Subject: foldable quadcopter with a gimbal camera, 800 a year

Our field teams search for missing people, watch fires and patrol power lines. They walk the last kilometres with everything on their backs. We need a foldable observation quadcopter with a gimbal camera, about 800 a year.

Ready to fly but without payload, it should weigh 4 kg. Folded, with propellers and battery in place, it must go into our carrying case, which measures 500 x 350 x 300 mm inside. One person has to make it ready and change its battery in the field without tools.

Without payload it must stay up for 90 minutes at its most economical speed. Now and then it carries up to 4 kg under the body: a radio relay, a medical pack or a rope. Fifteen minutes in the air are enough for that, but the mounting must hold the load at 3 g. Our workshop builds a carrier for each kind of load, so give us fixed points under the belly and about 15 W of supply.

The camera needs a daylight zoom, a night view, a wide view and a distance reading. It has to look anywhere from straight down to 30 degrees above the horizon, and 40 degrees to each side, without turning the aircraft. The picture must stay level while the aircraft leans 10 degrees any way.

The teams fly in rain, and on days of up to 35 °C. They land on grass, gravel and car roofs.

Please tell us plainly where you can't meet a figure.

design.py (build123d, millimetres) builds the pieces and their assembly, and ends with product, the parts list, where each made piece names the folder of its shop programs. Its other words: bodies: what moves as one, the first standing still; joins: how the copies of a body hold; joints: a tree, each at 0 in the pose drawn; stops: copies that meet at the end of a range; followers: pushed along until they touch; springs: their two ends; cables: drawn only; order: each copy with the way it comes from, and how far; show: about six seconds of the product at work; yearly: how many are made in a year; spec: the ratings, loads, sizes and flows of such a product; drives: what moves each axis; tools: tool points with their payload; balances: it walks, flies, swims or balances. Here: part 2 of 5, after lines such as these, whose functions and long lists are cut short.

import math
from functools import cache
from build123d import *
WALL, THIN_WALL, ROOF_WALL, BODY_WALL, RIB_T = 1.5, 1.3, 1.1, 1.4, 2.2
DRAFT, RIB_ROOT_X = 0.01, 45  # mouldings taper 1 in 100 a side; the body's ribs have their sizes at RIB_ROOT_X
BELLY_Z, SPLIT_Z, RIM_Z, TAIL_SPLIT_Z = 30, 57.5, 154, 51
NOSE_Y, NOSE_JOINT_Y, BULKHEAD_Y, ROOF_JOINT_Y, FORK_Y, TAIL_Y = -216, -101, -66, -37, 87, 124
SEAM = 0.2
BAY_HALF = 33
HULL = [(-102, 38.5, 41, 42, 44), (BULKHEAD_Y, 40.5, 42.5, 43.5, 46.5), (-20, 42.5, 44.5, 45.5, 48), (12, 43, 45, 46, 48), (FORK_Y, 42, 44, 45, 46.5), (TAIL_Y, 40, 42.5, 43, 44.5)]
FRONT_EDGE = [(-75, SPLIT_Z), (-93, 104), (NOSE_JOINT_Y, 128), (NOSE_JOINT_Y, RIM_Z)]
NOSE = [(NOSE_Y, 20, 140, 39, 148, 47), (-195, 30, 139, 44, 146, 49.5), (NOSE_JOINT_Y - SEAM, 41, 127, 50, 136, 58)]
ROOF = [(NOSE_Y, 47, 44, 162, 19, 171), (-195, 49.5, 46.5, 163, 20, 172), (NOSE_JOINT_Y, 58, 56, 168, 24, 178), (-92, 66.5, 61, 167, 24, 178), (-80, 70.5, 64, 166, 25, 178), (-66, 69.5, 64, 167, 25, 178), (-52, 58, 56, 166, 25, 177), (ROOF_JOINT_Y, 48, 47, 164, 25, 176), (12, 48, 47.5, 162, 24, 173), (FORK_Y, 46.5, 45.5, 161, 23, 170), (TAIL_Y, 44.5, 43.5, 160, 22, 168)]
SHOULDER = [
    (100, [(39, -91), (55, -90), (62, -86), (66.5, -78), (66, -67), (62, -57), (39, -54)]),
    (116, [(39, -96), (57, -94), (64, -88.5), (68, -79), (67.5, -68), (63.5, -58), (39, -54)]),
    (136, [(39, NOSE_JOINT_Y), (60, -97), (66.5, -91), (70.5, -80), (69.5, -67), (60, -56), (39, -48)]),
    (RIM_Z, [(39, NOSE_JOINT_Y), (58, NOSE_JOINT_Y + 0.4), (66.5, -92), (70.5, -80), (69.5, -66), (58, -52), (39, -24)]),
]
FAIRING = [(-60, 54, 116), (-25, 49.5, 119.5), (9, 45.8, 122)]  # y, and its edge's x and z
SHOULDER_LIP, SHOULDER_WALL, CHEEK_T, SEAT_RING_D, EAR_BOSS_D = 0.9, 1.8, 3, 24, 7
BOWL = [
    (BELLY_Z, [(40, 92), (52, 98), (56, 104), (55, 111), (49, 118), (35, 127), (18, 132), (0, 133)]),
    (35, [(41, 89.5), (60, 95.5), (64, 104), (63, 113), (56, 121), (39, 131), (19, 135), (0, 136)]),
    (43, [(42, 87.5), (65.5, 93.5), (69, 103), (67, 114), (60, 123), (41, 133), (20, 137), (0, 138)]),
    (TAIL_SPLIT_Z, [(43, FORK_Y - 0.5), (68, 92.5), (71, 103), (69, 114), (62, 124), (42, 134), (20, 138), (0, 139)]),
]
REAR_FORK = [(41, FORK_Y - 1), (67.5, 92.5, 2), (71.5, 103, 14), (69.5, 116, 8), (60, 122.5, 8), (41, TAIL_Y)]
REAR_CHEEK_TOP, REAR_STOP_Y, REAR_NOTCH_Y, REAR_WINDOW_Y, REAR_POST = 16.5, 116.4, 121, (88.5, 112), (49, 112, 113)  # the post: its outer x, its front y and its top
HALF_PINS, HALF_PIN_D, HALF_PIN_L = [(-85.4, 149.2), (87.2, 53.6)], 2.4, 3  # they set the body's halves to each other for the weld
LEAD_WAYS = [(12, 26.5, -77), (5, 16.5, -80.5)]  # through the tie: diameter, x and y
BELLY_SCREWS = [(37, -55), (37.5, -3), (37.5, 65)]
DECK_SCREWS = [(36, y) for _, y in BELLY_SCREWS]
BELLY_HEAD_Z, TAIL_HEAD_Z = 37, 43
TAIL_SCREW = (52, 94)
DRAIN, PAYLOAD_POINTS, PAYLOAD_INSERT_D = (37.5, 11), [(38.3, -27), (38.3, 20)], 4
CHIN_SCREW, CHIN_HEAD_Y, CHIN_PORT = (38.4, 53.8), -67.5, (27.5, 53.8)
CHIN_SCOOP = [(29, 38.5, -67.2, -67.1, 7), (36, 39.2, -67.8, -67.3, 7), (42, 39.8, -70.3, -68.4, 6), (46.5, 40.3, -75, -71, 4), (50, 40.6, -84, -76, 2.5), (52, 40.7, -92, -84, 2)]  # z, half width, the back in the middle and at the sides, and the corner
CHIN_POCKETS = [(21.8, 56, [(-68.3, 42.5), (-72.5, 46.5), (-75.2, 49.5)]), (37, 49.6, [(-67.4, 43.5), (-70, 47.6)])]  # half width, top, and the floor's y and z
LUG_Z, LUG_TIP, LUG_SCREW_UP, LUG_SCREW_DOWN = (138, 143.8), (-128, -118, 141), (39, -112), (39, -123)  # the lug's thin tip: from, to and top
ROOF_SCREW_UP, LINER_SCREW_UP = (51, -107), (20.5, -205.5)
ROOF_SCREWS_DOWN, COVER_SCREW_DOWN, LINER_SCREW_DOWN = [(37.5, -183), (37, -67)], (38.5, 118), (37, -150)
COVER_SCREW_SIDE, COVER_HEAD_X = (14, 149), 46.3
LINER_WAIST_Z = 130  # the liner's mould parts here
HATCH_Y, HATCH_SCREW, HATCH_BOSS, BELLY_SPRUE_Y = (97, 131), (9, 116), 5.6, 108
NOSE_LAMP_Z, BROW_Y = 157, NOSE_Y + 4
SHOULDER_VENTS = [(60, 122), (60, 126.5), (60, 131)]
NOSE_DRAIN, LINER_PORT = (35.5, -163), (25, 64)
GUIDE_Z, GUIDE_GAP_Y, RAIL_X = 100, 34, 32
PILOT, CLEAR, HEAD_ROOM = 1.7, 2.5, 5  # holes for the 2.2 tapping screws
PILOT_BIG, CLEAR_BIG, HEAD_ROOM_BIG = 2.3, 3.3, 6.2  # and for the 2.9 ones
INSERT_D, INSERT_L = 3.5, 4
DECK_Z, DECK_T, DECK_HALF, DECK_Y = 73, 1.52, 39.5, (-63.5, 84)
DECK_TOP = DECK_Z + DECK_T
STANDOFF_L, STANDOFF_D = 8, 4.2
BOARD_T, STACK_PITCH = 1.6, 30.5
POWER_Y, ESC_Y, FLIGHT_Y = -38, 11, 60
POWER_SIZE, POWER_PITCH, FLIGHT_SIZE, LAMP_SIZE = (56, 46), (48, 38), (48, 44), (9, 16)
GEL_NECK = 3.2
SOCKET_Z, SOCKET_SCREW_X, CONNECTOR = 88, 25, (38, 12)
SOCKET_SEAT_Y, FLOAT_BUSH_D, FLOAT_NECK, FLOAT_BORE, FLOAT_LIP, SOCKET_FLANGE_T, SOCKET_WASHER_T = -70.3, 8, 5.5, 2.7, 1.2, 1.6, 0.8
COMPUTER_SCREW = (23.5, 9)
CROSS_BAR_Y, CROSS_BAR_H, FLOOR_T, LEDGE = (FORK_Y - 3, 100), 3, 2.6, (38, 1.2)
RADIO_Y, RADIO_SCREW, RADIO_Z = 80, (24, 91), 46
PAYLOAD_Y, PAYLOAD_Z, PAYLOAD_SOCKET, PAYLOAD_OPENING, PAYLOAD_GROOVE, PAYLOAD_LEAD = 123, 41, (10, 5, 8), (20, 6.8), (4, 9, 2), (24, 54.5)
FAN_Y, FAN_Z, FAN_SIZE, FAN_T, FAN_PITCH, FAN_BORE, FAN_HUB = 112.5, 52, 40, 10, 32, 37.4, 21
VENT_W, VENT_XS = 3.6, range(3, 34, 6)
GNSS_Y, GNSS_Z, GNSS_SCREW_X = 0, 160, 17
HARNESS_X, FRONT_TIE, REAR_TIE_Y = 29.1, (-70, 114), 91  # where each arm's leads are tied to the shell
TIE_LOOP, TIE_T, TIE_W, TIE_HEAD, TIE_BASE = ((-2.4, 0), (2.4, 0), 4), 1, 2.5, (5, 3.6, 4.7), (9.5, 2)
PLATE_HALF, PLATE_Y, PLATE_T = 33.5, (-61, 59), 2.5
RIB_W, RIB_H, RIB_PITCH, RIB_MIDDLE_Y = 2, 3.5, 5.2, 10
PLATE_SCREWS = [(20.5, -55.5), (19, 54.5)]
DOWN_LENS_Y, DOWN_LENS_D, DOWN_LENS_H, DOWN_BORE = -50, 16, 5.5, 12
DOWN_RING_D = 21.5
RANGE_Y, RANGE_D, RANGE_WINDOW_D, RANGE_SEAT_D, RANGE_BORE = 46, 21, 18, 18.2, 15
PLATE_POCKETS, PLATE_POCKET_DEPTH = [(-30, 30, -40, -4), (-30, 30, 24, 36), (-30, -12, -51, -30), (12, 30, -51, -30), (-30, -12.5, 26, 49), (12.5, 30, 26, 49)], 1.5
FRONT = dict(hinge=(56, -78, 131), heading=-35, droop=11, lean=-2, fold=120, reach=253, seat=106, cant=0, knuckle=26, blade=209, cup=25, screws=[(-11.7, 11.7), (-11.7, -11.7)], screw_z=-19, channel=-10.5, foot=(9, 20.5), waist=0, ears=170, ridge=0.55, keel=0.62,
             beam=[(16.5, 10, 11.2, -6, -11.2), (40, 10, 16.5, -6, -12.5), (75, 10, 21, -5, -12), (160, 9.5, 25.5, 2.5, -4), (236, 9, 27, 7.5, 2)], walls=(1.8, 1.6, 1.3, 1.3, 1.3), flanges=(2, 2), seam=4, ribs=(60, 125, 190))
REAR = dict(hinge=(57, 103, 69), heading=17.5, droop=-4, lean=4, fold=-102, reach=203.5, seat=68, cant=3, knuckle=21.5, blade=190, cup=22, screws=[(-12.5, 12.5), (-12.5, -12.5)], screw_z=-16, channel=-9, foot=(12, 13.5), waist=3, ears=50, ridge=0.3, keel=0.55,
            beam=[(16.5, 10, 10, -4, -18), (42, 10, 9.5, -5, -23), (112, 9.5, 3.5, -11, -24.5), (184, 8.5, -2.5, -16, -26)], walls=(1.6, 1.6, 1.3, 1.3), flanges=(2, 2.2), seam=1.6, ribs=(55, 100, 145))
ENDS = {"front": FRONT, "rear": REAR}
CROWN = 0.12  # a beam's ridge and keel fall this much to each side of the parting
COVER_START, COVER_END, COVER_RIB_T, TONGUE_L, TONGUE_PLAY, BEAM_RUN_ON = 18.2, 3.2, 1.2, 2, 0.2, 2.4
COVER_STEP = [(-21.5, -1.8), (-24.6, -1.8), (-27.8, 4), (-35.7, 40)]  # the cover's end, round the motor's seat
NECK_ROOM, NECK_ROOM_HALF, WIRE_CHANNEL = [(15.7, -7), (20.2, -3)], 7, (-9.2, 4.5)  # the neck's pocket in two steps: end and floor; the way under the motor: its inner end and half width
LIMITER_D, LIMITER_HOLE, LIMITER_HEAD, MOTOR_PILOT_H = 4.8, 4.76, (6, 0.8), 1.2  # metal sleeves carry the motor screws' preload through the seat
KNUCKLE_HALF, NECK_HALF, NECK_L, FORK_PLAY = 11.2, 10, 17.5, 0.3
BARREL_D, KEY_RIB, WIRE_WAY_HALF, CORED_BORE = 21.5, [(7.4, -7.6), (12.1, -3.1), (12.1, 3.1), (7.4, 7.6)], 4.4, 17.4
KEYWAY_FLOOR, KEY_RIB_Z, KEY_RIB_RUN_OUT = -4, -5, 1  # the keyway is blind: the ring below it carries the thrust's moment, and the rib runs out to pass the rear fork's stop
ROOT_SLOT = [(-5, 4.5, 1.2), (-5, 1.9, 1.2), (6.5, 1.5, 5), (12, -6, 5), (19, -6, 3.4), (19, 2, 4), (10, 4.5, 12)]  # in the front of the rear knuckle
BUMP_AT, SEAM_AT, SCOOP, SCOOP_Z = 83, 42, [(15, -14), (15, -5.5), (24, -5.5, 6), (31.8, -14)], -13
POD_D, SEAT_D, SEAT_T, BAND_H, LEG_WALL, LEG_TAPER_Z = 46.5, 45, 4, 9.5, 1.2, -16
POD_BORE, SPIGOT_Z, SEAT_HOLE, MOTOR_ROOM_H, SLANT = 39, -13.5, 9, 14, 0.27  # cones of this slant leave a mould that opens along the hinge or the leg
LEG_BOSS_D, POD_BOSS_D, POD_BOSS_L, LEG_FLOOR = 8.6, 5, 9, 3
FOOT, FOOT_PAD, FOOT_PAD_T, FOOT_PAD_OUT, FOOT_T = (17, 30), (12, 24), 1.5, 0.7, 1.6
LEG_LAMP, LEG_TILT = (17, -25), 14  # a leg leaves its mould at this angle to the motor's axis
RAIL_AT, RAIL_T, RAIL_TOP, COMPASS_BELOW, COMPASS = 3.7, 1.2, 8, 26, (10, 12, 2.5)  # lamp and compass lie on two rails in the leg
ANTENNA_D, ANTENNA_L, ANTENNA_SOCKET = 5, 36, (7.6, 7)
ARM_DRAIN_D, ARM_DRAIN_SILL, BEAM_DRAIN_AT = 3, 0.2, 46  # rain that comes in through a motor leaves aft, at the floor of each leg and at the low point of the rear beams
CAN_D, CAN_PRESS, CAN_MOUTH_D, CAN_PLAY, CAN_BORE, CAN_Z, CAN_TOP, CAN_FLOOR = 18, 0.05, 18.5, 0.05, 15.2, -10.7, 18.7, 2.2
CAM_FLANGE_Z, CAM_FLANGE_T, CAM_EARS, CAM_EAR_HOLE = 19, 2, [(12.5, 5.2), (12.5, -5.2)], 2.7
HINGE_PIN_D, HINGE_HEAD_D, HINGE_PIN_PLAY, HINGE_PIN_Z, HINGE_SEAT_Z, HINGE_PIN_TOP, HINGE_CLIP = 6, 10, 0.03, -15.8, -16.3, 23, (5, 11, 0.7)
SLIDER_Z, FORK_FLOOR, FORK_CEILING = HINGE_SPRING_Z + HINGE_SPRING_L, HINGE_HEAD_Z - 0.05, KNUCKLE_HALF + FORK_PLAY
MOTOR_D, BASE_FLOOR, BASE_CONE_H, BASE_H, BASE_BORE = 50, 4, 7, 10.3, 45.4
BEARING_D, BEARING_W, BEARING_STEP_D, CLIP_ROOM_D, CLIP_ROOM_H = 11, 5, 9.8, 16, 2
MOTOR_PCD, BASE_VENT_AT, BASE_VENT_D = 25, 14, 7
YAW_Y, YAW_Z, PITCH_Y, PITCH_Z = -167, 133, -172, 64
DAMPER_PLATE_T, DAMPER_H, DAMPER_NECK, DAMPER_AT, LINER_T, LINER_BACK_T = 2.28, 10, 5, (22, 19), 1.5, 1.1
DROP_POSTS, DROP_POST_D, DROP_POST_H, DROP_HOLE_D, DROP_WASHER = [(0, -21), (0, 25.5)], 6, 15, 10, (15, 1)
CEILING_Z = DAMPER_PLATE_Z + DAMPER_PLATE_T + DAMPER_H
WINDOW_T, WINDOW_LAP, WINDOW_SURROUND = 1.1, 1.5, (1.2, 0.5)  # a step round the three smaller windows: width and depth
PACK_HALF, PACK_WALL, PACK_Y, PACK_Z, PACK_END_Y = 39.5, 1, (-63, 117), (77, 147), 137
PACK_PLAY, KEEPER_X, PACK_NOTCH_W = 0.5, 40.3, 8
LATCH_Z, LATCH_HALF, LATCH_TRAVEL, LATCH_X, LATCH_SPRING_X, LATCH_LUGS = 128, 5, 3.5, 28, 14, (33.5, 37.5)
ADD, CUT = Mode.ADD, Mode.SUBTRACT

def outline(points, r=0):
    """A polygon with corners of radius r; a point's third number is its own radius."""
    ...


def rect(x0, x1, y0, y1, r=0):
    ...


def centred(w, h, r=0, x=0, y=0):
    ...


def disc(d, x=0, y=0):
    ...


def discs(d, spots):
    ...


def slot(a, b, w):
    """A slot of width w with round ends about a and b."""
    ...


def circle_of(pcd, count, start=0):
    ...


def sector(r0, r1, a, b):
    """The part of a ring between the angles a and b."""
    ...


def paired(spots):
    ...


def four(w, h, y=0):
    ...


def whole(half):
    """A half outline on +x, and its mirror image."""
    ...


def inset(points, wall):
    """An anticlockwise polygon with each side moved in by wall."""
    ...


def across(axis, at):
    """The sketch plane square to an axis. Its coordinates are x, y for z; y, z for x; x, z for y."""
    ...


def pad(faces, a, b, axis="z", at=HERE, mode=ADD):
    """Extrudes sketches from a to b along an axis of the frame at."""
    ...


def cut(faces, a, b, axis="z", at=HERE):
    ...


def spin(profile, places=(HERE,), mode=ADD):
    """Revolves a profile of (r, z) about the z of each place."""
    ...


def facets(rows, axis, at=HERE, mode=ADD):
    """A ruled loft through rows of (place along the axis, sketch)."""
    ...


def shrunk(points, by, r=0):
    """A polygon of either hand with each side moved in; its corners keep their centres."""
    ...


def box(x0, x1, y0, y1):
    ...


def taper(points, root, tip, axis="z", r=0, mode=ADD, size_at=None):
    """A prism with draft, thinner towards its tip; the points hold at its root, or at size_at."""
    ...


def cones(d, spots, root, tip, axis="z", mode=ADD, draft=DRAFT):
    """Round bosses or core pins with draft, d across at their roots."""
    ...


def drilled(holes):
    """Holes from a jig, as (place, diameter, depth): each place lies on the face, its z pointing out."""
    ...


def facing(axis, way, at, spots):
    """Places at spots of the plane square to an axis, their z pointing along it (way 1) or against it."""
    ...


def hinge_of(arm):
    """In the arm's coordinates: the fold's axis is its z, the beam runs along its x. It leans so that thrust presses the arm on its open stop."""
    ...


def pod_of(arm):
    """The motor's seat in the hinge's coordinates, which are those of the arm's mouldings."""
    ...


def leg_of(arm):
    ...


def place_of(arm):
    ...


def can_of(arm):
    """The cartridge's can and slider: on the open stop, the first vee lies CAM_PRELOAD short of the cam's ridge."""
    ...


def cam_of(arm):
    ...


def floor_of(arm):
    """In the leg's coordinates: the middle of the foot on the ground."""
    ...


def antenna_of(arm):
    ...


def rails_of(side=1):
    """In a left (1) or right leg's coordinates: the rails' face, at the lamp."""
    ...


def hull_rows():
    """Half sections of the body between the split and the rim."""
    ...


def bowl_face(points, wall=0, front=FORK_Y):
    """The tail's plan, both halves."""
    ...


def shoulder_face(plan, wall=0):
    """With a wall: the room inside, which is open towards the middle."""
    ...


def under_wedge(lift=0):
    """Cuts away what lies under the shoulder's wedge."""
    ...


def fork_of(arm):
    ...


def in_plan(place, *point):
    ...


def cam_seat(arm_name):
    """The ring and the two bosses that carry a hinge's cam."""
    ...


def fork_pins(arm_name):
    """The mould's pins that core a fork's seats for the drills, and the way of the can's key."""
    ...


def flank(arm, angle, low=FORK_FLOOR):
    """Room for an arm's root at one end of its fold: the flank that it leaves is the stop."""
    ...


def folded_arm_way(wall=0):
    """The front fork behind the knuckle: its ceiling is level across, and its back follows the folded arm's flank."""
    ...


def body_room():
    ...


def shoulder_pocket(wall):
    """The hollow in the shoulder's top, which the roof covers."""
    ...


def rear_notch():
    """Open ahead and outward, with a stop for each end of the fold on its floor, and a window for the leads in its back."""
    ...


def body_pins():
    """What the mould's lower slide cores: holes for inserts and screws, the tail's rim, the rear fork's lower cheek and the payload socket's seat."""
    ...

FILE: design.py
@cache
def body_moulding():
    """The left half of the body as it leaves the mould, which opens along x and has a slide above each fork and one below."""
    front, rear, rim = fork_of(FRONT), fork_of(REAR), SHOULDER[-1][1]
    lip = lambda out: shoulder_face([*rim[:2], *[(x + out, y) for x, y in rim[2:-1]], rim[-1]])
    post_x, post_y, post_top = REAR_POST
    (wide, deep, _), (low, high), (tip, step, thin) = PAYLOAD_SOCKET, LUG_Z, LUG_TIP
    with BuildPart() as shoulder:
        facets([(z, shoulder_face(plan)) for z, plan in SHOULDER], "z")
        facets([(y, outline([(41, 100), (x, 100), (x, z), (41, z + 0.7 * (x - 41))])) for y, x, z in FAIRING], "y")
        under_wedge()
        facets([(RIM_Z - 6, lip(-SHOULDER_LIP)), (RIM_Z - 3, lip(SHOULDER_LIP)), (RIM_Z, lip(SHOULDER_LIP))], "z")
    with BuildPart() as fork:
        pad(rect(-60, 60, -60, 60), -30, REAR_CHEEK_TOP, at=rear)
        add(cam_seat("rear"))
        facets([(z, shrunk(REAR_FORK, less)) for z, less in ((SPLIT_Z - 2, 0.3), (80, 0), (95, 0.9))], "z", mode=Mode.INTERSECT)
        gusset = lambda end, lean: outline([(42, FORK_Y - 0.6 + lean), (end, FORK_Y - 0.6 + lean + (end - 42) * 0.245), (end, FORK_Y + 4.5 - lean / 3), (42, FORK_Y + 4.8 - lean / 3)])
        facets([(82, gusset(58.5, 0)), (87.5, gusset(56, 0.3)), (95, gusset(45.3, 1.7))], "z")
        pad(outline([(42, FORK_Y + 2), (46.9, FORK_Y + 2), (45.6, post_y + 1), (42, post_y + 1)]), 83, 90.5)
        facets([(z, outline([(41, post_y - 0.3 + lean), (post_x - lean, post_y + lean, 2), (post_x - lean, TAIL_Y - 0.6 - lean, 2), (41, TAIL_Y - 0.2 - lean / 2)])) for z, lean in ((83, 0), (post_top, 0.4))], "z")
    with BuildPart() as shell:
        facets(hull_rows(), "y")
        add([shoulder.part, fork.part])
        taper([(-110, 50), (-72, 50), *FRONT_EDGE, (NOSE_JOINT_Y, 160), (-110, 160)], -1, 80, "x", mode=CUT, size_at=RIB_ROOT_X - 3)
        taper(box(TAIL_Y - 0.4, 150, SPLIT_Z - 1, 160), 80, -1, "x", mode=CUT, size_at=RIB_ROOT_X)
        pad(bowl_face(BOWL[-1][1], front=FORK_Y + 1) & rect(0, 80, 0, 150), TAIL_SPLIT_Z, SPLIT_Z)
        cut(outline([(-1, SPLIT_Z + 1), (-1, SPLIT_Z), (80, SPLIT_Z - 0.81), (80, SPLIT_Z + 1)]), TAIL_Y, 150, "y")
        pad(rect(0, 42, *CROSS_BAR_Y), TAIL_SPLIT_Z, SPLIT_Z)
        add(body_room(), mode=CUT)
        taper([(tip, low), (NOSE_JOINT_Y + 1.5, low), (NOSE_JOINT_Y + 1.5, high), (step + 2, high), (step, thin), (tip, thin)], 43.5, 34.5, "x")  # carries the nose
        cones(6.5, [RADIO_SCREW], TAIL_SPLIT_Z + 1, RADIO_Z)
        taper(box(-2, wide / 2 + 1.7, PAYLOAD_Y - deep / 2 - 1.7, PAYLOAD_Y + deep / 2 + 1.7), TAIL_SPLIT_Z + 1, PAYLOAD_Z + 2)  # the payload socket's bracket
        cut(rect(-10, 0, 100, 140), 30, 60)
        add([shoulder_pocket(SHOULDER_WALL) - cam_seat("front"), folded_arm_way(), rear_notch()], mode=CUT)
        cut([disc(FRONT["knuckle"] + 2 * FORK_PLAY), sector(5, 34, 0, FRONT["fold"])], FORK_FLOOR, FORK_CEILING, at=front)
        flank(FRONT, 0)
        add([fork_pins("front"), fork_pins("rear"), body_pins()], mode=CUT)
        pad(disc(6, *COVER_SCREW_SIDE), 45, COVER_HEAD_X, "x")
        cut(disc(HEAD_ROOM, *COVER_SCREW_SIDE), COVER_HEAD_X, 50, "x")
        cut(disc(CLEAR, *COVER_SCREW_SIDE), 43, 50, "x")
        cut(rect(PACK_Y[1] + 0.5, PACK_Y[1] + 4.7, LATCH_Z - LATCH_HALF - 0.5, LATCH_Z + LATCH_HALF + 0.5), 40, 45, "x")  # the battery latch's window
    return shell.part


def body_seats():
    """The two seats of each fork, which are reamed in line."""
    return [(fork_of(arm) * Pos(0, 0, start), d, start - end) for arm in (FRONT, REAR)
            for d, start, end in ((CAN_MOUTH_D, CAM_FLANGE_Z + 1, FORK_CEILING - 2), (HINGE_HEAD_D, -KNUCKLE_HALF, HINGE_SEAT_Z - 6 * (arm is REAR)))]


def body_holes():
    above = lambda z, spots, d, depth: [(place, d, depth) for place in facing("z", 1, z, spots)]
    return [*[(place_of(arm) * cam_of(arm) * Pos(x, y, CAM_FLANGE_Z), INSERT_D, INSERT_L + 0.6) for arm in (FRONT, REAR) for x, y in CAM_EARS],
            *above(DECK_Z, DECK_SCREWS, PILOT, 6.5), *above(RIM_Z, [ROOF_SCREWS_DOWN[1]], PILOT, 8), *above(RIM_Z, [COVER_SCREW_DOWN], PILOT, 5),
            *above(LUG_Z[1], [LUG_SCREW_UP], PILOT_BIG, 7), *above(LUG_TIP[2], [LUG_SCREW_DOWN], CLEAR_BIG, 4),
            *[(facing("z", -1, GUIDE_Z - 2, [(x, y)])[0], d, 4) for d, x, y in LEAD_WAYS],
            (facing("y", -1, SOCKET_SEAT_Y, [(SOCKET_SCREW_X, SOCKET_Z)])[0], INSERT_D, 7),
            (facing("y", -1, FAN_Y, [(FAN_PITCH / 2, FAN_Z + FAN_PITCH / 2)])[0], PILOT_BIG, 6.5),
            *[(place, 2.2, 8) for place in facing("y", -1, -98, SHOULDER_VENTS)]]


def body_half(side, holes=True):
    """The left half (1) has the pins and the right one their holes."""
    with BuildPart() as half:
        add(body_moulding())
        if holes:
            drilled(body_seats() + body_holes())
            spin([(0, 0), (HINGE_HEAD_D / 2 - 0.1, 0), (0, -0.3 * HINGE_HEAD_D)], [fork_of(FRONT) * Pos(0, 0, HINGE_SEAT_Z)], CUT)  # the drill's point
        if side > 0:
            spin([(0, 1), (HALF_PIN_D / 2, 1), (HALF_PIN_D / 2, 0.4 - HALF_PIN_L), (HALF_PIN_D / 2 - 0.4, -HALF_PIN_L), (0, -HALF_PIN_L)], facing("x", 1, 0, HALF_PINS))
        else:
            cut(discs(HALF_PIN_D + 0.1, HALF_PINS), 0, HALF_PIN_L + 0.5, "x")
            mirror(about=Plane.YZ, mode=Mode.REPLACE)
    return half.part


def make_left_body_shell():
    return body_half(1)


def make_right_body_shell():
    return body_half(-1)


def tie_places():
    """The left front and rear cable ties: the leads run along z, and the base lies towards +y."""
    lean, stand = math.degrees(DRAFT), TIE_LOOP[2] / 2 + TIE_BASE[1]
    draft = DRAFT * (RIB_ROOT_X - HARNESS_X)
    return (Pos(HARNESS_X, BULKHEAD_Y + draft, FRONT_TIE[1]) * Rot(0, 0, -lean) * Pos(0, -stand),
            Pos(HARNESS_X, REAR_TIE_Y, DECK_TOP - FLOOR_T + draft) * Rot(90, 0, 0) * Rot(0, 0, -lean) * Pos(0, -stand))


def belly_rows(wall=0):
    rows = [(BULKHEAD_Y - bool(wall), *HULL[1][1:]), *HULL[2:5], (100, 41, 43, 0, 0)]
    return [(y, outline(whole([(belly - wall, BELLY_Z + wall, 1), (crease - wall, SPLIT_Z + wall)]))) for y, belly, crease, _, _ in rows]


def both_sides(points):
    return [points, [(-x, y) for x, y in points]]


@cache
def belly_room():
    top = SPLIT_Z + 2
    with BuildPart() as room:
        facets(belly_rows(THIN_WALL), "y")
        loft([across("z", z + lift) * bowl_face(plan, THIN_WALL, 84 - k) for k, ((z, plan), lift) in enumerate(zip(BOWL, (THIN_WALL + 0.3, 1.2, 0.3, 0.5)))])
        cut(outline(whole([(36.4, -64), (36.4, 62, 5)])), BELLY_Z, BELLY_Z + PLATE_T + 1.5)  # land of the belly plate
        cones(6, paired(PLATE_SCREWS), BELLY_Z, BELLY_Z + 10.5, mode=CUT)
        for points in [p for x, y in BELLY_SCREWS for p in both_sides(box(x - 3.9, x + 9, y - 3.9, y + 3.9))]:
            taper(points, BELLY_Z, top, r=3, mode=CUT)
        for points in both_sides(box(CHIN_SCREW[0] - 2.4, 46, BULKHEAD_Y - 2, BELLY_SCREWS[0][1])):
            taper(points, BELLY_Z, top, mode=CUT)
        x, y = TAIL_SCREW
        for points in both_sides(box(x - 4, x + 4, y - 10, y + 4)):
            taper(points, BELLY_Z, top, r=3, mode=CUT)
        for points in [p for x, y in PAYLOAD_POINTS for p in both_sides(box(x - 4.3, x + 8, y - 4.3, y + 4.3))]:  # hard points
            taper(points, BELLY_Z, BELLY_Z + 9, r=3, mode=CUT)
        with BuildPart(mode=CUT):  # shuts the fan wall from below
            taper(box(-80, 80, FAN_Y + 0.2, FAN_Y + 1.8), BELLY_Z, top)
            cut(disc(FAN_BORE, 0, FAN_Z), FAN_Y - 1, FAN_Y + 3, "y")
        cones(2, paired([(39.6, -59.3)]), top, 49)  # takes out a lump
        cones(HATCH_BOSS, paired([HATCH_SCREW]), BELLY_Z, BELLY_Z + 6.5, mode=CUT)
    return room.part


def belly_outlets(mode=ADD):  # for the air
    for x, _ in paired([(x, 0) for x in VENT_XS]):
        taper(box(x - VENT_W / 2, x + VENT_W / 2, 37, 48), 142, 129, "y", 1.5, mode)


@cache
def belly_moulding():
    floor = BELLY_Z + THIN_WALL
    with BuildPart() as shell:
        facets(belly_rows(), "y")
        loft([across("z", z) * bowl_face(plan, 0, 86 - k) for k, (z, plan) in enumerate(BOWL)])
        add(belly_room(), mode=CUT)
        cut([rect(-80, 80, FORK_Y - 0.5 - SEAM, 150), rect(-42 - SEAM, 42 + SEAM, CROSS_BAR_Y[0] - SEAM, 150)], TAIL_SPLIT_Z, SPLIT_Z + 1)
        cut(plate_outline(0.2), BELLY_Z - 1, BELLY_Z + PLATE_T)
        cut(outline(whole([(12, -60.5), (12, -50), (30, -50), (30, 49), (12, 49), (12, 56.5)]), 2), BELLY_Z, BELLY_Z + 5)
        cut(discs(PILOT, paired(PLATE_SCREWS)), BELLY_Z, BELLY_Z + 10.5)
        for spots, head, top in ((BELLY_SCREWS, BELLY_HEAD_Z, SPLIT_Z), ([TAIL_SCREW], TAIL_HEAD_Z, TAIL_SPLIT_Z)):
            cones(HEAD_ROOM + 0.6, paired(spots), BELLY_Z - 1, head, mode=CUT)
            cones(3.2, paired(spots), head - 1, top + 1, mode=CUT)
        cut(discs(2.2, paired([DRAIN])), BELLY_Z - 1, floor + 1)
        cut(discs(PAYLOAD_INSERT_D, paired(PAYLOAD_POINTS)), BELLY_Z, BELLY_Z + INSERT_L)
        cones(3.6, paired(PAYLOAD_POINTS), BELLY_Z, BELLY_Z + 7.5, mode=CUT, draft=2 * DRAFT)
        taper(box(-60, 60, BULKHEAD_Y - 5, BULKHEAD_Y), BELLY_Z - 1, SPLIT_Z + 1, mode=CUT, size_at=SPLIT_Z)
        cut(discs(PILOT, paired([HATCH_SCREW])), BELLY_Z - 1, BELLY_Z + 7)
        cut(rect(-7, 7, 64, 93, 5) - rect(-5.5, 5.5, 65.5, 91.5, 3.5), BELLY_Z - 1, BELLY_Z + 0.3)
        cut(centred(*PAYLOAD_OPENING, 1.5, 0, PAYLOAD_Y), BELLY_Z - 1, floor + 1)  # way for a payload's plug, under the rear cover
        belly_outlets(CUT)
    return shell.part


def belly_holes():
    return [(place, PILOT, 6) for place in facing("y", -1, BULKHEAD_Y, paired([CHIN_SCREW]))]


def finished(moulding, holes):
    with BuildPart() as piece:
        add(moulding)
        drilled(holes)
    return piece.part


def make_belly_shell():
    return finished(belly_moulding(), belly_holes())


@cache
def make_rear_belly_cover():
    y0, y1 = HATCH_Y
    with BuildPart() as cover:
        facets([(BELLY_Z - 3, rect(-17, 17, y0 + 4, y1 - 0.5, 1.5)), (BELLY_Z, rect(-18.5, 18.5, y0, y1, 1.5))], "z")
        spin([(0, -9.5, 0), (1.6, -9.5, 0.8), (2.4, -2), (0, -2)], [Pos(0, 103, BELLY_Z)])
        spin([(0, -12), (2.4, -12, 1), (2.9, -2), (0, -2)], [Pos(0, 127, BELLY_Z)])
        cut(discs(HEAD_ROOM + 1.5, paired([HATCH_SCREW])), BELLY_Z - 4, BELLY_Z - 1.3)
        cut(discs(CLEAR, paired([HATCH_SCREW])), BELLY_Z - 4, BELLY_Z)
        cut(disc(5, 0, BELLY_SPRUE_Y), BELLY_Z - 0.6, BELLY_Z)  # room for the stub of the belly shell's sprue
        near, far, depth = PAYLOAD_GROOVE  # room under a payload's plug, and a groove for its leads each side of the post
        front = PAYLOAD_Y - PAYLOAD_OPENING[1] / 2 + 0.6
        cut(outline(whole([(far, front, 1), (far, y1 + 1), (near, y1 + 1), (near, PAYLOAD_Y + 0.5, 1.5)])), BELLY_Z - depth, BELLY_Z)
    return cover.part


def chin_room(mode=ADD):
    """Behind the ears, and the pockets in the back."""
    back, top = BULKHEAD_Y + 1, SPLIT_Z - SEAM
    pad(outline([(-76.7, top), (back, top - 0.15), (back, 63), (-78.6, 63)]), -45, 45, "x", mode=mode)  # the two ears lie on the bay's frame
    for half, high, points in CHIN_POCKETS:
        facets([(y, rect(-half + less, half - less, low, high - less, 0.6)) for y, low in ((back, 39), *points) for less in [2 * DRAFT * (back - y)]], "y", mode=mode)
    pad(outline([(BULKHEAD_Y - 8, SPLIT_Z), (BULKHEAD_Y - 8, top - 3), (back, top - 3), (back, SPLIT_Z)]), -11, 11, "x", mode=mode)  # way for the battery's leads


@cache
def make_chin():
    x, z = CHIN_PORT
    with BuildPart() as chin:
        taper(whole([(40, BELLY_Z + 0.3, 2), (42, 50), (42.3, 57, 2), (33, 60.4, 6), (24, SPLIT_Z)]), BULKHEAD_Y, -83, "y")
        cut(outline([(-84, BELLY_Z - 1), (-74.2, BELLY_Z - 1), (-76, 48.5, 6), (-79.4, 54.5, 5), (-80.6, 63), (-84, 63)]), -45, 45, "x")
        chin_room(CUT)
        cut(outline(whole([(16, 54, 10), (26, 59), (26, 63)])), -84, -76.7, "y")
        loft([across("z", level) * outline(whole([(half + 0.5, -105), (half, side, r), (22, back, 20)])) for level, half, back, side, r in CHIN_SCOOP], mode=CUT)
        for s in (1, -1):  # air inlets
            facets([(y, slot((s * (x - aside), z - low), (s * (x + aside), z - low), w)) for y, w, aside, low in ((-84, 6.1, 1, 0), (BULKHEAD_Y, 4.5, 1.1, 0.6))], "y", mode=CUT)
        cones(HEAD_ROOM + 0.2, paired([CHIN_SCREW]), -84, CHIN_HEAD_Y, "y", CUT, 1.3 * DRAFT)
        cut(discs(CLEAR, paired([CHIN_SCREW])), -84, BULKHEAD_Y, "y")
    return chin.part


def nose_face():
    (_, xb, zb, xc, zc, xr), (_, _, xs, zs, xt, zt) = NOSE[0], ROOF[0]
    return whole([(xb, zb), (xc, zc), (xr, RIM_Z), (xs, zs), (xt, zt)])


def nose_rows(wall=0):
    rows = []
    for y, xb, zb, xc, zc, xr in NOSE:
        points = whole([(xb, zb), (xc, zc), (xr, RIM_Z)])
        if wall:
            inner = inset(points, wall)
            points = whole([*inner[:2], (xr - wall - 0.3, RIM_Z + 0.5)])
        rows.append((y + (0.5 if wall else 0), outline(points)))
    return rows


def roof_rows(rows, wall=0):
    out = []
    for y, xr, xs, zs, xt, zt in rows:
        points = whole([(xr, RIM_Z), (xs, zs), (xt, zt)])
        out.append((y, outline(whole([(xr - wall, RIM_Z - 1), *inset(points, wall)[1:3]]) if wall else points)))
    return out


def behind_brow(low, high, far=NOSE_Y - 1):
    """Cuts from the back of the nose's front wall to far."""
    cut(outline([(far, low), *[(BROW_Y + DRAFT * (NOSE_LAMP_Z - z), z) for z in (low, high)], (far, high)]), -60, 60, "x")


@cache
def nose_room():
    with BuildPart() as room:
        facets(nose_rows(WALL), "y")
        behind_brow(130, 160)
        cones(9.4, paired([LUG_SCREW_UP]), 125, LUG_Z[0], mode=CUT, draft=2 * DRAFT)
        cones(6.2, paired([LUG_SCREW_DOWN]), 125, LUG_Z[0], mode=CUT, draft=2 * DRAFT)
        cones(8.4, paired([ROOF_SCREW_UP, LINER_SCREW_UP]), 125, 160, mode=CUT, draft=1.5 * DRAFT)
        cones(6.2, paired([ROOF_SCREWS_DOWN[0], LINER_SCREW_DOWN]), 125, 160, mode=CUT, draft=2 * DRAFT)
        cones(PILOT_BIG + 0.1, paired([LUG_SCREW_DOWN]), LUG_Z[0] + 1, LUG_Z[0] - 6.8, draft=1.3 * DRAFT)
        cones(PILOT + 0.1, paired([ROOF_SCREWS_DOWN[0], LINER_SCREW_DOWN]), RIM_Z + 0.5, RIM_Z - 8.2, draft=1.3 * DRAFT)
    return room.part


def nose_recess(mode=ADD):
    """The panel's seat and the lamp's window."""
    pad(outline(inset(nose_face(), 1.6), 3), NOSE_Y - 1, NOSE_Y + 1.5, "y", mode=mode)
    pad(centred(13, 5.5, 1.5, 0, NOSE_LAMP_Z), NOSE_Y, BROW_Y + 0.5, "y", mode=mode)

@cache
def make_nose_shell():
    through = [ROOF_SCREW_UP, LINER_SCREW_UP]
    with BuildPart() as cap:
        facets(roof_rows(ROOF[:2]), "y")
        behind_brow(150, 180, 0)
    with BuildPart() as seams:  # a short seam on each cheek
        pad([slot((s * 46.4, -186.7), (s * 41.2, -177.9), 0.8) for s in (1, -1)], 135, 152)
        facets([(y, Pos(0, 0.6) * face) for y, face in nose_rows()], "y", mode=CUT)
    with BuildPart() as nose:
        facets(nose_rows(), "y")
        for s in (1, -1):  # a strake beside the gimbal bay
            facets([(y, outline([(s * x, z) for x, z in points])) for y, points in ((-201, [(34.6, 143.6), (35.2, 141.4), (40.5, 146.2)]), (-185, [(34.6, 140.4), (35.2, 138.4), (39.5, 143.2)]), (-167, [(35.4, 137.3), (36, 136.9), (37, 138.2)]))], "y")
        add(seams.part, mode=CUT)
        add(nose_room(), mode=CUT)
        add(cap.part)
        nose_recess(CUT)
        cut(bay_plan(), 115, 160)
        cut(discs(2.2, paired([NOSE_DRAIN])), 115, 145)
        cones(HEAD_ROOM + 0.6, paired(through), 125, RIM_Z - 2.5, mode=CUT, draft=1.5 * DRAFT)
        cut(discs(CLEAR, paired(through)), 115, RIM_Z)
        cones(HEAD_ROOM_BIG + 0.2, paired([LUG_SCREW_UP]), 125, LUG_Z[0] - 2.5, mode=CUT, draft=1.5 * DRAFT)
        cut(discs(CLEAR_BIG, paired([LUG_SCREW_UP])), 115, LUG_Z[0])
    return nose.part


@cache
def make_nose_panel():
    with BuildPart() as panel:
        pad(outline(inset(nose_face(), 1.9), 2.7), NOSE_Y, NOSE_Y + 1.5, "y")
        cut(slot((-2, NOSE_LAMP_Z), (2, NOSE_LAMP_Z), 3.6), NOSE_Y, NOSE_Y + 2, "y")
        panes = [(26, 21, 0), (38, 24.5, 0), (13, 11, 31), (13, 11, -31)]
        cut([centred(w, h, 4, x, 155.5) - centred(w - 1.4, h - 1.4, 3.3, x, 155.5) for w, h, x in panes], NOSE_Y, NOSE_Y + 0.3, "y")
    return panel.part


def roof_room(rows, posts, boss, foot):
    """Under a length of the roof: round posts for screws from above, and a pair of bosses that end at foot and take screws from below."""
    with BuildPart() as room:
        facets(roof_rows(rows, ROOF_WALL), "y")
        cones(8.4, paired(posts), 180, RIM_Z - 2, mode=CUT)
        cones(5.4, paired([boss]), 180, foot, mode=CUT)
        pad(discs(PILOT, paired([boss])), foot - 1, foot + 8)
    return room.part


def roof_length(rows, y0, y1, room):
    facets(roof_rows(rows), "y")
    add(room, mode=CUT)
    pad(rect(-80, 80, y0, y1), RIM_Z - 5, 185, mode=Mode.INTERSECT)


def screwed_from_above(spots):
    cones(HEAD_ROOM + 0.6, paired(spots), 180, RIM_Z + 2, mode=CUT)
    cut(discs(CLEAR, paired(spots)), RIM_Z - 1, RIM_Z + 3)


@cache
def nose_roof_room():
    return roof_room(ROOF[:9], ROOF_SCREWS_DOWN, ROOF_SCREW_UP, RIM_Z)


@cache
def make_nose_roof():
    room = nose_roof_room()
    with BuildPart() as roof:
        roof_length(ROOF[:9], BROW_Y + SEAM, ROOF_JOINT_Y - SEAM, room)
        screwed_from_above(ROOF_SCREWS_DOWN)
    return roof.part


@cache
def top_cover_room():
    return roof_room(ROOF[7:], [COVER_SCREW_DOWN], (GNSS_SCREW_X, GNSS_Y), GNSS_Z + BOARD_T)


@cache
def top_cover_moulding():
    (y, z), room = COVER_SCREW_SIDE, top_cover_room()
    low, end = PACK_Z[1] + PACK_WALL + PACK_PLAY, TAIL_Y - 11.3
    with BuildPart() as inside:
        for s in (1, -1):  # two rails hold the battery down from the mouth on, and two tabs take the side screws
            taper(box(s * RAIL_X - 0.75, s * RAIL_X + 0.75, ROOF_JOINT_Y + 1, end), 175, low)
            taper(box(*sorted((s * 39.7, s * 44.3)), y - 3, y + 3), 170, z - 3.5)
        cut(outline([(end - 10, low), (end + 1, low), (end + 1, low + 2.2)]), -40, 40, "x")
        cut(outline([(GUIDE_GAP_Y - 16, low - 1), (GUIDE_GAP_Y - 2, low - 1), (GUIDE_GAP_Y - 4, 159, 3), (GUIDE_GAP_Y - 14, 159, 3)]), -40, 40, "x")  # way for the receiver's lead
        facets([(row, outline(whole([(60, 140), (60, RIM_Z), *inset(whole([(xr, RIM_Z), (xs, zs), (xt, zt)]), ROOF_WALL / 2)[1:3]]))) for row, xr, xs, zs, xt, zt in ROOF[7:]], "y", mode=Mode.INTERSECT)
    with BuildPart() as cover:
        roof_length(ROOF[7:], ROOF_JOINT_Y, TAIL_Y, room)
        screwed_from_above([COVER_SCREW_DOWN])
        add(inside.part)
    return cover.part


def top_cover_holes():
    return [(facing("x", s, s * 44.3, [COVER_SCREW_SIDE])[0], PILOT, 6) for s in (1, -1)]


def make_top_cover():
    return finished(top_cover_moulding(), top_cover_holes())


def bay_plan(less=0):
    return rect(-BAY_HALF + less, BAY_HALF - less, -197 + less, -60, 8 - less)


def liner_back():
    return [(-127, CEILING_Z + LINER_T), (-90, 124), (-86, 104), (-74.5, SPLIT_Z)]


def liner_inlets(mode=ADD):
    cones(6.2, paired([LINER_PORT]), -70, -81, "y", mode)
    for x in range(-25, 26, 5):  # more of them lie behind the yaw arm
        taper(box(x - 1.6, x + 1.6, 104.5, 121), -80, -93, "y", 1.4, mode)


@cache
def make_bay_liner():
    top, back = CEILING_Z + LINER_T, liner_back()
    outside = [(z, bay_plan(SEAM + DRAFT * (LINER_WAIST_Z - SPLIT_Z - abs(z - LINER_WAIST_Z)))) for z in (50, LINER_WAIST_Z, top)]
    with BuildPart() as room:
        facets([(z, bay_plan(SEAM + LINER_BACK_T + DRAFT * (z - SPLIT_Z))) for z in (50, top)], "z")
        cut(outline([(-200, top + 1), (-200, CEILING_Z), (back[0][0], CEILING_Z), *[(y - LINER_BACK_T, z - 0.7) for y, z in back[1:]], (-75, 49), (-50, 49), (-50, top + 1)]), -40, 40, "x")
    with BuildPart() as liner:
        pad(outline([(-198, 139.5), (-198, top), *back, (-76.5, SPLIT_Z), (-92, 104), (NOSE_JOINT_Y + 1, 128)]), -40, 40, "x")
        facets(outside, "z", mode=Mode.INTERSECT)
        add(room.part, mode=CUT)
        (x0, y0), (x1, y1) = LINER_SCREW_DOWN, LINER_SCREW_UP
        for ear in both_sides(box(BAY_HALF - 1.8, x0 + 3.5, y0 - 3.5, y0 + 3.5)) + both_sides(box(x1 - 2.9, x1 + 2.9, y1 - 2.9, y1 + 10)):
            taper(ear, top, RIM_Z, r=1.5)
        cones(5.6, paired([LINER_SCREW_UP]), top, RIM_Z + 8)
        cut(discs(CLEAR, paired([LINER_SCREW_DOWN])), RIM_Z, top)
        cut(discs(PILOT, paired([LINER_SCREW_UP])), RIM_Z, RIM_Z + 8)
        cut([*discs(DAMPER_NECK, damper_spots(YAW_Y)), *discs(DROP_HOLE_D, [(x, YAW_Y + y) for x, y in DROP_POSTS])], CEILING_Z, top)
        cut(centred(28, 20, 4, 0, YAW_Y + 4), CEILING_Z - 1, top)  # the gimbal controller's plugs are reached through here
        with BuildPart():  # a rim round each air inlet
            pad([outline([(x - 4.4, z - 4.5, 4.2), (x + 4.4, z - 4.5, 4.2), (x + 4.8, z + 14), (x - 4.8, z + 14)]) for x, z in paired([LINER_PORT])], -81, -74, "y")
            pad(outline([(-79.2, SPLIT_Z), (back[3][0] - 0.5, back[3][1]), (-79.6, 76)]), -40, 40, "x", mode=Mode.INTERSECT)
        liner_inlets(CUT)
    return liner.part


def plate_outline(more=0):
    return rect(-PLATE_HALF - more, PLATE_HALF + more, PLATE_Y[0] - more, PLATE_Y[1] + more, 5 + more)


def rib_lines():
    """The cooling ribs' centre lines: they run in from both ends and turn 45 degrees towards the computer."""
    lines = []
    for way, starts, slants in ((-1, (60, 60, 56, 47, 41), (14, 11, 10, 11.5, 7.5)), (1, (44, 44, 37, 34), (14, 11, 10, 11.5))):
        for k, (start, slant) in enumerate(zip(starts, slants)):
            x, knee = PLATE_HALF - 2 - RIB_PITCH * k, 22 + RIB_PITCH * math.tan(math.radians(22.5)) * k
            lines.append([(x, RIB_MIDDLE_Y + way * start), (x, RIB_MIDDLE_Y + way * knee), (x - slant, RIB_MIDDLE_Y + way * (knee - slant))])
        lines.append([(PLATE_HALF - 2, RIB_MIDDLE_Y + way * 14), (PLATE_HALF - 4.5, RIB_MIDDLE_Y + way * 11.5)])
        lines.append([(PLATE_HALF - 2, RIB_MIDDLE_Y + way * 2.4), (17, RIB_MIDDLE_Y + way * 2.4)])
    lines += [[(x, RIB_MIDDLE_Y - 10), (x, RIB_MIDDLE_Y + 10)] for x in (2.3, 6.9, 11.5)]
    return [[(s * x, y) for x, y in line] for line in lines for s in (1, -1)]


def plate_pockets():
    return [rect(*pocket, 5) for pocket in PLATE_POCKETS]


def computer_spots():
    return four(2 * COMPUTER_SCREW[0], 2 * COMPUTER_SCREW[1], RIB_MIDDLE_Y)


@cache
def make_belly_plate():
    with BuildPart() as plate:
        pad(plate_outline(), 0, PLATE_T)
        pad([slot(a, b, RIB_W) for line in rib_lines() for a, b in zip(line, line[1:])], -RIB_H, 0)
        pad(disc(DOWN_LENS_D, 0, DOWN_LENS_Y), -DOWN_LENS_H, 0)
        pad([disc(DOWN_RING_D, 0, DOWN_LENS_Y), disc(RANGE_D, 0, RANGE_Y)], -RIB_H, 0)
        cut(disc(DOWN_BORE, 0, DOWN_LENS_Y), -DOWN_LENS_H, PLATE_T)
        cut(disc(RANGE_SEAT_D, 0, RANGE_Y), -RIB_H, WINDOW_T - RIB_H)
        cut(disc(RANGE_BORE, 0, RANGE_Y), -RIB_H, PLATE_T)
        cut(discs(CLEAR, paired(PLATE_SCREWS)), 0, PLATE_T)
        cut(discs(2, computer_spots()), 0, PLATE_T)  # tapped M2
        cut(plate_pockets(), PLATE_T - PLATE_POCKET_DEPTH, PLATE_T)
    return plate.part


def standoff_spots():
    return [*four(*POWER_PITCH, POWER_Y), *four(STACK_PITCH, STACK_PITCH, ESC_Y)]


def gel_spots():
    return four(STACK_PITCH, STACK_PITCH, FLIGHT_Y)


def deck_sketch():
    vents = [centred(21, 38, 4, 0, y) for y in (ESC_Y, FLIGHT_Y)] + [centred(58, 29, 5, 0, POWER_Y + 0.5)] + [centred(9, 42, 4, x, y) for x in (-24.5, 24.5) for y in (ESC_Y + 1, FLIGHT_Y - 1)]
    return rect(-DECK_HALF, DECK_HALF, *DECK_Y, 3).cut(*vents, *discs(CLEAR, paired(DECK_SCREWS)), *discs(GEL_NECK, gel_spots())).face()


@cache
def make_deck():
    with BuildPart() as deck:
        pad(deck_sketch(), 0, DECK_T)
        cut(discs(STANDOFF_D, standoff_spots()), 0, DECK_T)
    return deck.part


# Arms and legs

def beam_rows(arm, wall=0, hollow=False):
    """The beam's sections, moved in by wall, or those of its hollow."""
    rows = []
    for (s, half, top, crease, bottom), own_wall in zip(arm["beam"], arm["walls"]):
        shoulder = crease + (top - crease) * (0.8 if arm["ridge"] > 0.5 else 0.3)
        points = whole([(0, bottom), (half * arm["keel"], bottom + CROWN), (half, crease), (half, shoulder), (half * arm["ridge"], top - CROWN), (0, top)])
        moved = inset(points, own_wall if hollow else wall)
        rows.append((s, outline([(*p, 0 if hollow or not y else 1.5) for p, (y, _) in zip(moved, points)])))
    return rows


def between_flanges(arm, s):
    """The floor and the ceiling of the beam's hollow at s."""
    a, b = next(pair for pair in zip(arm["beam"], arm["beam"][1:]) if s <= pair[1][0])
    _, _, top, _, bottom = (u + (v - u) * (s - a[0]) / (b[0] - a[0]) for u, v in zip(a, b))
    return bottom + arm["flanges"][0], top - arm["flanges"][1]


def in_side(place, x, z):
    at = (place * Pos(x, 0, z)).position
    return at.X, at.Z


@cache
def cover_span(end):
    """The length of the beam that its cover shuts."""
    arm = ENDS[end]
    last, (first, *step) = arm["beam"][-1][0] - COVER_END, [in_side(pod_of(arm), x, z) for x, z in COVER_STEP]
    with BuildPart() as span:
        taper([(COVER_START, -70), (last, -70), (last, first[1]), *step, (COVER_START, step[-1][1])], 50, -20, "y", size_at=arm["seam"])
    return span.part


@cache
def beam_room(end):
    arm = ENDS[end]
    levels = [(s, *between_flanges(arm, s)) for s, *_ in arm["beam"]]
    with BuildPart() as room:
        facets(beam_rows(arm, hollow=True), "x")
        taper([(s, low) for s, low, _ in levels] + [(s, high) for s, _, high in levels[::-1]], 20, -20, "y", mode=Mode.INTERSECT, size_at=arm["seam"])
        add(cover_span(end), mode=Mode.INTERSECT)
        if arm is REAR:
            cut(shrunk(SCOOP, -WALL), -30, SCOOP_Z + WALL)
    return room.part


def neck_room(mode=ADD):
    for far, floor in NECK_ROOM:
        taper(box(BARREL_D / 2, far, -NECK_ROOM_HALF, NECK_ROOM_HALF), 15, floor, "y", 1, mode, NECK_ROOM[0][1])


def pod_lean(arm):
    """How far the hinge's axis runs across the motor's seat for each mm up."""
    way = Plane(pod_of(arm).inverse()).z_dir
    return Vector(way.X, way.Y) / way.Z


def pod_room(arm, mode=ADD):
    lean, high = pod_lean(arm), LIMITER_HEAD[1] - SEAT_T - SPIGOT_Z
    below, above = lean * -7, lean * high / 2
    facets([(SPIGOT_Z - 7, disc(POD_BORE + 0.3, below.X, below.Y)), (SPIGOT_Z, disc(POD_BORE)), (SPIGOT_Z + high, disc(POD_BORE - (lean.length + 4 * DRAFT) * high, above.X, above.Y))], "z", pod_of(arm), mode)


def pod_boss(arm, d, spot, tip):
    """A boss under the motor's seat, drawn out along the hinge's axis so that it leaves the mould."""
    lean, root = pod_lean(arm), LIMITER_HEAD[1] - SEAT_T + 0.3
    ends = [(z, Vector(*spot) + lean * (z - tip + 0.7)) for z in (tip, root)]
    facets([(z, slot(spot, (far.X, far.Y), d + 3 * DRAFT * (z - tip))) for z, far in ends], "z", pod_of(arm))


def boss_spots(arm):
    return [in_plan(Rot(0, 0, -arm["heading"]), x, y, 0) for x, y in arm["screws"]]


def motor_room(arm, mode=ADD):
    spin([(0, 0), (SEAT_D / 2 + 0.6, 0), (MOTOR_D / 2 + 0.6, BASE_FLOOR), (MOTOR_D / 2 + 0.6 + 0.22 * (MOTOR_ROOM_H - BASE_FLOOR), MOTOR_ROOM_H), (0, MOTOR_ROOM_H)], [pod_of(arm)], mode)


def seat_cores(arm, mode=ADD):
    """The wires' way under the motor, and the cores of the leg's bosses."""
    pod, (inner, half), floor = pod_of(arm), WIRE_CHANNEL, arm["channel"]
    (s0, _), (_, low), y = in_side(pod, inner, 0), in_side(pod, -POD_BORE / 2, floor), (pod * Pos(0, 0, floor / 2)).position.Y
    taper(box(arm["beam"][-1][0] - COVER_END - 1.2, s0, y - half, y + half), low + 16, low, r=1, mode=mode, size_at=low)
    for x, y in boss_spots(arm):
        if abs(y) > half:
            at = (pod * Pos(x, y, arm["screw_z"] + POD_BOSS_L)).position
            cones(3.6, [(at.X, at.Y)], at.Z + 13, at.Z, mode=mode, draft=2 * DRAFT)


def knuckle_core(arm, way, mode=ADD):
    """From above (way 1) or below: the core of the can's seat, and from above that of its key."""
    cones(CORED_BORE, [(0, 0)], way * (KNUCKLE_HALF + 1), KEYWAY_FLOOR, mode=mode, draft=1.3 * DRAFT)
    if way > 0:
        facets([(KEYWAY_FLOOR, can_key(0.08)), (KNUCKLE_HALF + 1, can_key(0.26))], "z", hinge_of(arm).inverse() * can_of(arm), mode)


@cache
def arm_body(end):
    """Arm and cover as one."""
    arm = ENDS[end]
    pod, spigot, pilot = pod_of(arm), POD_D / 2 - LEG_WALL - 0.2, CLIP_ROOM_D / 2 - 0.1
    level = Pos(pod.position) * Rot(0, arm["cant"] - arm["droop"], 0) * Pos(0, 0, -5.5)
    with BuildPart() as groove:  # the wires leave behind the knuckle
        taper(box(-20 if arm is FRONT else 0, BARREL_D / 2 + 1, -WIRE_WAY_HALF, WIRE_WAY_HALF), 20, 0, "y", size_at=0)
        cut(disc(BARREL_D), -KNUCKLE_HALF, KNUCKLE_HALF)
    with BuildPart() as body:
        pad(disc(arm["knuckle"]), -KNUCKLE_HALF, KNUCKLE_HALF)
        pad(rect(0, NECK_L, -NECK_HALF, NECK_HALF), -KNUCKLE_HALF, KNUCKLE_HALF)
        add(groove.part, mode=CUT)
        facets(beam_rows(arm), "x")
        last, section = beam_rows(arm)[-1]
        pad(section, last, last + BEAM_RUN_ON, "x")
        if arm is REAR:
            key_rib = [(z, Pos(-back, 0) * outline(KEY_RIB)) for z, back in ((-KNUCKLE_HALF, KEY_RIB_RUN_OUT), (KEY_RIB_Z, 0), (KNUCKLE_HALF, 0))]
            facets(key_rib, "z", hinge_of(arm).inverse() * can_of(arm))  # covers the can's key
            facets([(-7.5, centred(12, 12, 4, BUMP_AT, -8)), (-12.5, centred(7, 7, 2.5, BUMP_AT, -8))], "y")  # bumper
            cut(centred(60, 80) - beam_rows(arm, 0.3)[1][1], SEAM_AT - 0.3, SEAM_AT + 0.3, "x")
            cut(outline(SCOOP), -24, SCOOP_Z)
            taper(ROOT_SLOT, -KNUCKLE_HALF - 1, -2, "y", mode=CUT)
        spin([(0, 0), (SEAT_D / 2, 0), (POD_D / 2, -BAND_H), (spigot, -BAND_H), (spigot + SLANT * (SPIGOT_Z + BAND_H), SPIGOT_Z), (0, SPIGOT_Z)], [pod])
        facets([(x, outline(whole([(0, -1.15), (half, -0.9), (half, 0.9), (0, 1.15)]))) for x, half in ((-44, 8), (-17.5, 13.5))], "x", level)  # gussets
        motor_room(arm, CUT)
        spin([(0, -1), (pilot, -1), (pilot, 0), (pilot - SLANT * MOTOR_PILOT_H, MOTOR_PILOT_H), (0, MOTOR_PILOT_H)], [pod])  # centres the motor
        pod_room(arm, CUT)
        for x, y in boss_spots(arm):
            pod_boss(arm, POD_BOSS_D, (x, y), arm["screw_z"])
            if arm is FRONT:  # a web joins it to the rim, and a deeper one where the wires' way cuts it from the seat
                pod_boss(arm, POD_BOSS_D - 0.6, (1.11 * x, 1.11 * y), arm["screw_z"] + 1.6 if abs(y) < WIRE_CHANNEL[1] else SPIGOT_Z + 0.3)
        add(beam_room(end), mode=CUT)
        seat_cores(arm, CUT)
        for way in (1, -1):
            knuckle_core(arm, way, CUT)
    return body.part


@cache
def cover_side(end):
    with BuildPart() as side:
        add(cover_span(end))
        cut(rect(0, 300, -100, 100), -30, ENDS[end]["seam"], "y")
    return side.part


@cache
def arm_moulding(end):
    with BuildPart() as moulding:
        add(arm_body(end))
        add(cover_side(end), mode=CUT)
        neck_room(CUT)
    return moulding.part


def knuckle_seat():
    return Pos(0, 0, KNUCKLE_HALF), CAN_D, 2 * KNUCKLE_HALF + 2


def arm_holes(arm):
    pod = pod_of(arm)
    return [(pod * Pos(0, 0, MOTOR_PILOT_H), SEAT_HOLE, SEAT_T + MOTOR_PILOT_H), *[(pod * Pos(x, y), LIMITER_HOLE, SEAT_T) for x, y in circle_of(MOTOR_PCD, 4, 45)],
            *[(pod * place, PILOT_BIG, POD_BOSS_L + 0.5) for place in facing("z", -1, arm["screw_z"], boss_spots(arm))]]


def build_arm(end):
    return finished(arm_moulding(end), [knuckle_seat(), *arm_holes(ENDS[end])])


def build_arm_cover(end):
    arm = ENDS[end]
    with BuildPart() as ribs:
        for s in arm["ribs"]:
            taper(box(s - COVER_RIB_T / 2, s + COVER_RIB_T / 2, -50, 50), 12, arm["seam"], "y", size_at=arm["seam"])
        facets(beam_rows(arm, 0.5), "x", mode=Mode.INTERSECT)
    with BuildPart() as cover:
        add(arm_body(end))
        add(cover_side(end), mode=Mode.INTERSECT)
        add(ribs.part)
        for s in arm["ribs"]:  # tongues set it in the arm for the weld
            low, high = between_flanges(arm, s)
            taper(box(s - COVER_RIB_T / 2, s + COVER_RIB_T / 2, low + TONGUE_PLAY, high - TONGUE_PLAY), arm["seam"], arm["seam"] - TONGUE_L, "y")
        if arm is REAR:
            cones(ARM_DRAIN_D, [(BEAM_DRAIN_AT, between_flanges(arm, BEAM_DRAIN_AT)[0] + ARM_DRAIN_SILL + ARM_DRAIN_D / 2)], arm["seam"], NECK_HALF, "y", CUT, -DRAFT)
    return cover.part


def leg_section(arm, z, flat, wall=0):
    """The leg z below the motor's seat: a circle that runs into the foot's oval, flattened on the inner side at x = flat. The inside leans from its very top, to leave the mould."""
    share, lean = max(0, (LEG_TAPER_Z - z) / (arm["seat"] + LEG_TAPER_Z)), SLANT / 2 * (-BAND_H - max(z, LEG_TAPER_Z)) * (wall > 0)
    points = []
    for c, s in circle_of(2, 32, 90):
        full = (abs(c) ** 2.6 + abs(s) ** 2.6) ** (-1 / 2.6)
        x, y = (((POD_D / 2 - wall - lean) * t + aside) * (1 - share) + (middle + (size / 2 - wall) * t * full) * share for t, aside, middle, size in zip((c, s), (0, lean), arm["foot"], FOOT))
        edge = flat + wall
        points.append(Vector(edge + 1.5 * math.log1p(math.exp((x - edge) / 1.5)), y))
    return Face(Wire([Edge.make_spline(points, periodic=True, parameters=list(range(33)))]))


@cache
def leg_room(end):
    arm = ENDS[end]
    cup, w, (socket_d, socket_h), antenna = -arm["cup"], arm["waist"], ANTENNA_SOCKET, antenna_of(arm)
    levels = [(1 - BAND_H, -60), (LEG_TAPER_Z, -60), (cup + 3.5, -60), (cup + 2, -19), (cup + 1, w - 9), (cup - 2.5, w - 7), (cup - 8, w - 5.5), (-arm["seat"] - 2, arm["foot"][0] - FOOT[0] / 2 - 1)]
    with BuildPart() as room:
        facets([(z, leg_section(arm, z, flat, LEG_WALL)) for z, flat in levels], "z")
        cut(rect(-30, 30, -30, 30), -10, FOOT_PAD_T + FOOT_T, at=floor_of(arm))
        for x, y in arm["screws"]:  # the bosses run out in the wall
            foot = LEG_BOSS_D + 2 * SLANT * (arm["screw_z"] - cup + 1)
            facets([(arm["screw_z"], disc(LEG_BOSS_D, x, y)), (cup - 1, disc(foot, x, y)), (cup - 13, disc(foot + 0.5, x, y + 12 * math.tan(math.radians(LEG_TILT))))], "z", mode=CUT)
        for y in (-RAIL_AT, RAIL_AT):
            cut(outline([(y + s * (RAIL_T / 2 + DRAFT * (RAIL_TOP - z)), z) for s, z in ((1, RAIL_TOP), (-1, RAIL_TOP), (-1, -90), (1, -90))]), 0, 10, "x", rails_of())
        spin([(0, -3), (socket_d / 2 + 0.15, -3), (socket_d / 2, socket_h), (0, socket_h)], [antenna], CUT)
        spin([(0, 0), (ANTENNA_D / 2 + 0.05, 0), (ANTENNA_D / 2 + 0.15, socket_h), (0, socket_h)], [antenna])
    return room.part


def beam_notch(arm, mode=ADD):
    """In the leg's coordinates: room for the end of the beam."""
    s, half, _, crease, bottom = arm["beam"][-1]
    section = whole([(half * arm["keel"], bottom), (half, crease), (half + 12 * SLANT, crease + 12)])
    pad(outline(inset(section, -0.3)), s - 9, s + BEAM_RUN_ON + 0.4, "x", leg_of(arm).inverse() * hinge_of(arm) * Pos(0, 0, -0.2), mode)


def lamp_slot(mode=ADD):
    pad(slot((0, LEG_LAMP[1] - 3.5), (0, LEG_LAMP[1] + 3.5), 2), LEG_LAMP[0] + 2, 30, "x", mode=mode)


@cache
def leg_moulding(end):
    arm = ENDS[end]
    cup, w, floor = -arm["cup"], arm["waist"], floor_of(arm)
    levels = [(-BAND_H, -60), (LEG_TAPER_Z, -60), (cup + 2.5, -60), (cup + 0.7, -21.5), (cup, -18.5), (cup - 0.8, w - 10), (cup - 3, w - 7), (cup - 8, w - 5.5), (-arm["seat"] - 2, arm["foot"][0] - FOOT[0] / 2 - 1)]
    with BuildPart() as leg:
        facets([(z, leg_section(arm, z, flat)) for z, flat in levels], "z")
        cut(rect(-30, 30, -30, 30), -10, FOOT_PAD_OUT, at=floor)
        add(leg_room(end), mode=CUT)
        facets([(0, foot_sketch(0.7)), (FOOT_PAD_T, foot_sketch(0.15))], "z", floor, CUT)
        beam_notch(arm, CUT)
        cones(HEAD_ROOM_BIG - 0.2, arm["screws"], arm["screw_z"] - LEG_FLOOR, cup - 5, mode=CUT, draft=-SLANT)
        lamp_slot(CUT)
    return leg.part


def leg_holes(arm):
    drain, = facing("y", 1, FOOT[1] / 2 + 1, [(0, FOOT_PAD_T + FOOT_T + ARM_DRAIN_SILL + ARM_DRAIN_D / 2)])
    return [*[(place, CLEAR_BIG, LEG_FLOOR + 0.5) for place in facing("z", 1, arm["screw_z"], arm["screws"])], (floor_of(arm) * drain, ARM_DRAIN_D, 6)]


def build_leg(end):
    return finished(leg_moulding(end), leg_holes(ENDS[end]))


def other_hand(piece):
    with BuildPart() as part:
        add(piece)
        mirror(about=Plane.XZ, mode=Mode.REPLACE)
    return part.part


@cache
def make_front_left_arm():
    return build_arm("front")


def make_front_right_arm():
    return other_hand(make_front_left_arm())


@cache
def make_rear_left_arm():
    return build_arm("rear")


def make_rear_right_arm():
    return other_hand(make_rear_left_arm())


@cache
def make_front_left_arm_cover():
    return build_arm_cover("front")


def make_front_right_arm_cover():
    return other_hand(make_front_left_arm_cover())


@cache
def make_rear_left_arm_cover():
    return build_arm_cover("rear")


def make_rear_right_arm_cover():
    return other_hand(make_rear_left_arm_cover())


@cache
def make_front_left_leg():
    return build_leg("front")


def make_front_right_leg():
    return other_hand(make_front_left_leg())


@cache
def make_rear_left_leg():
    return build_leg("rear")


def make_rear_right_leg():
    return other_hand(make_rear_left_leg())
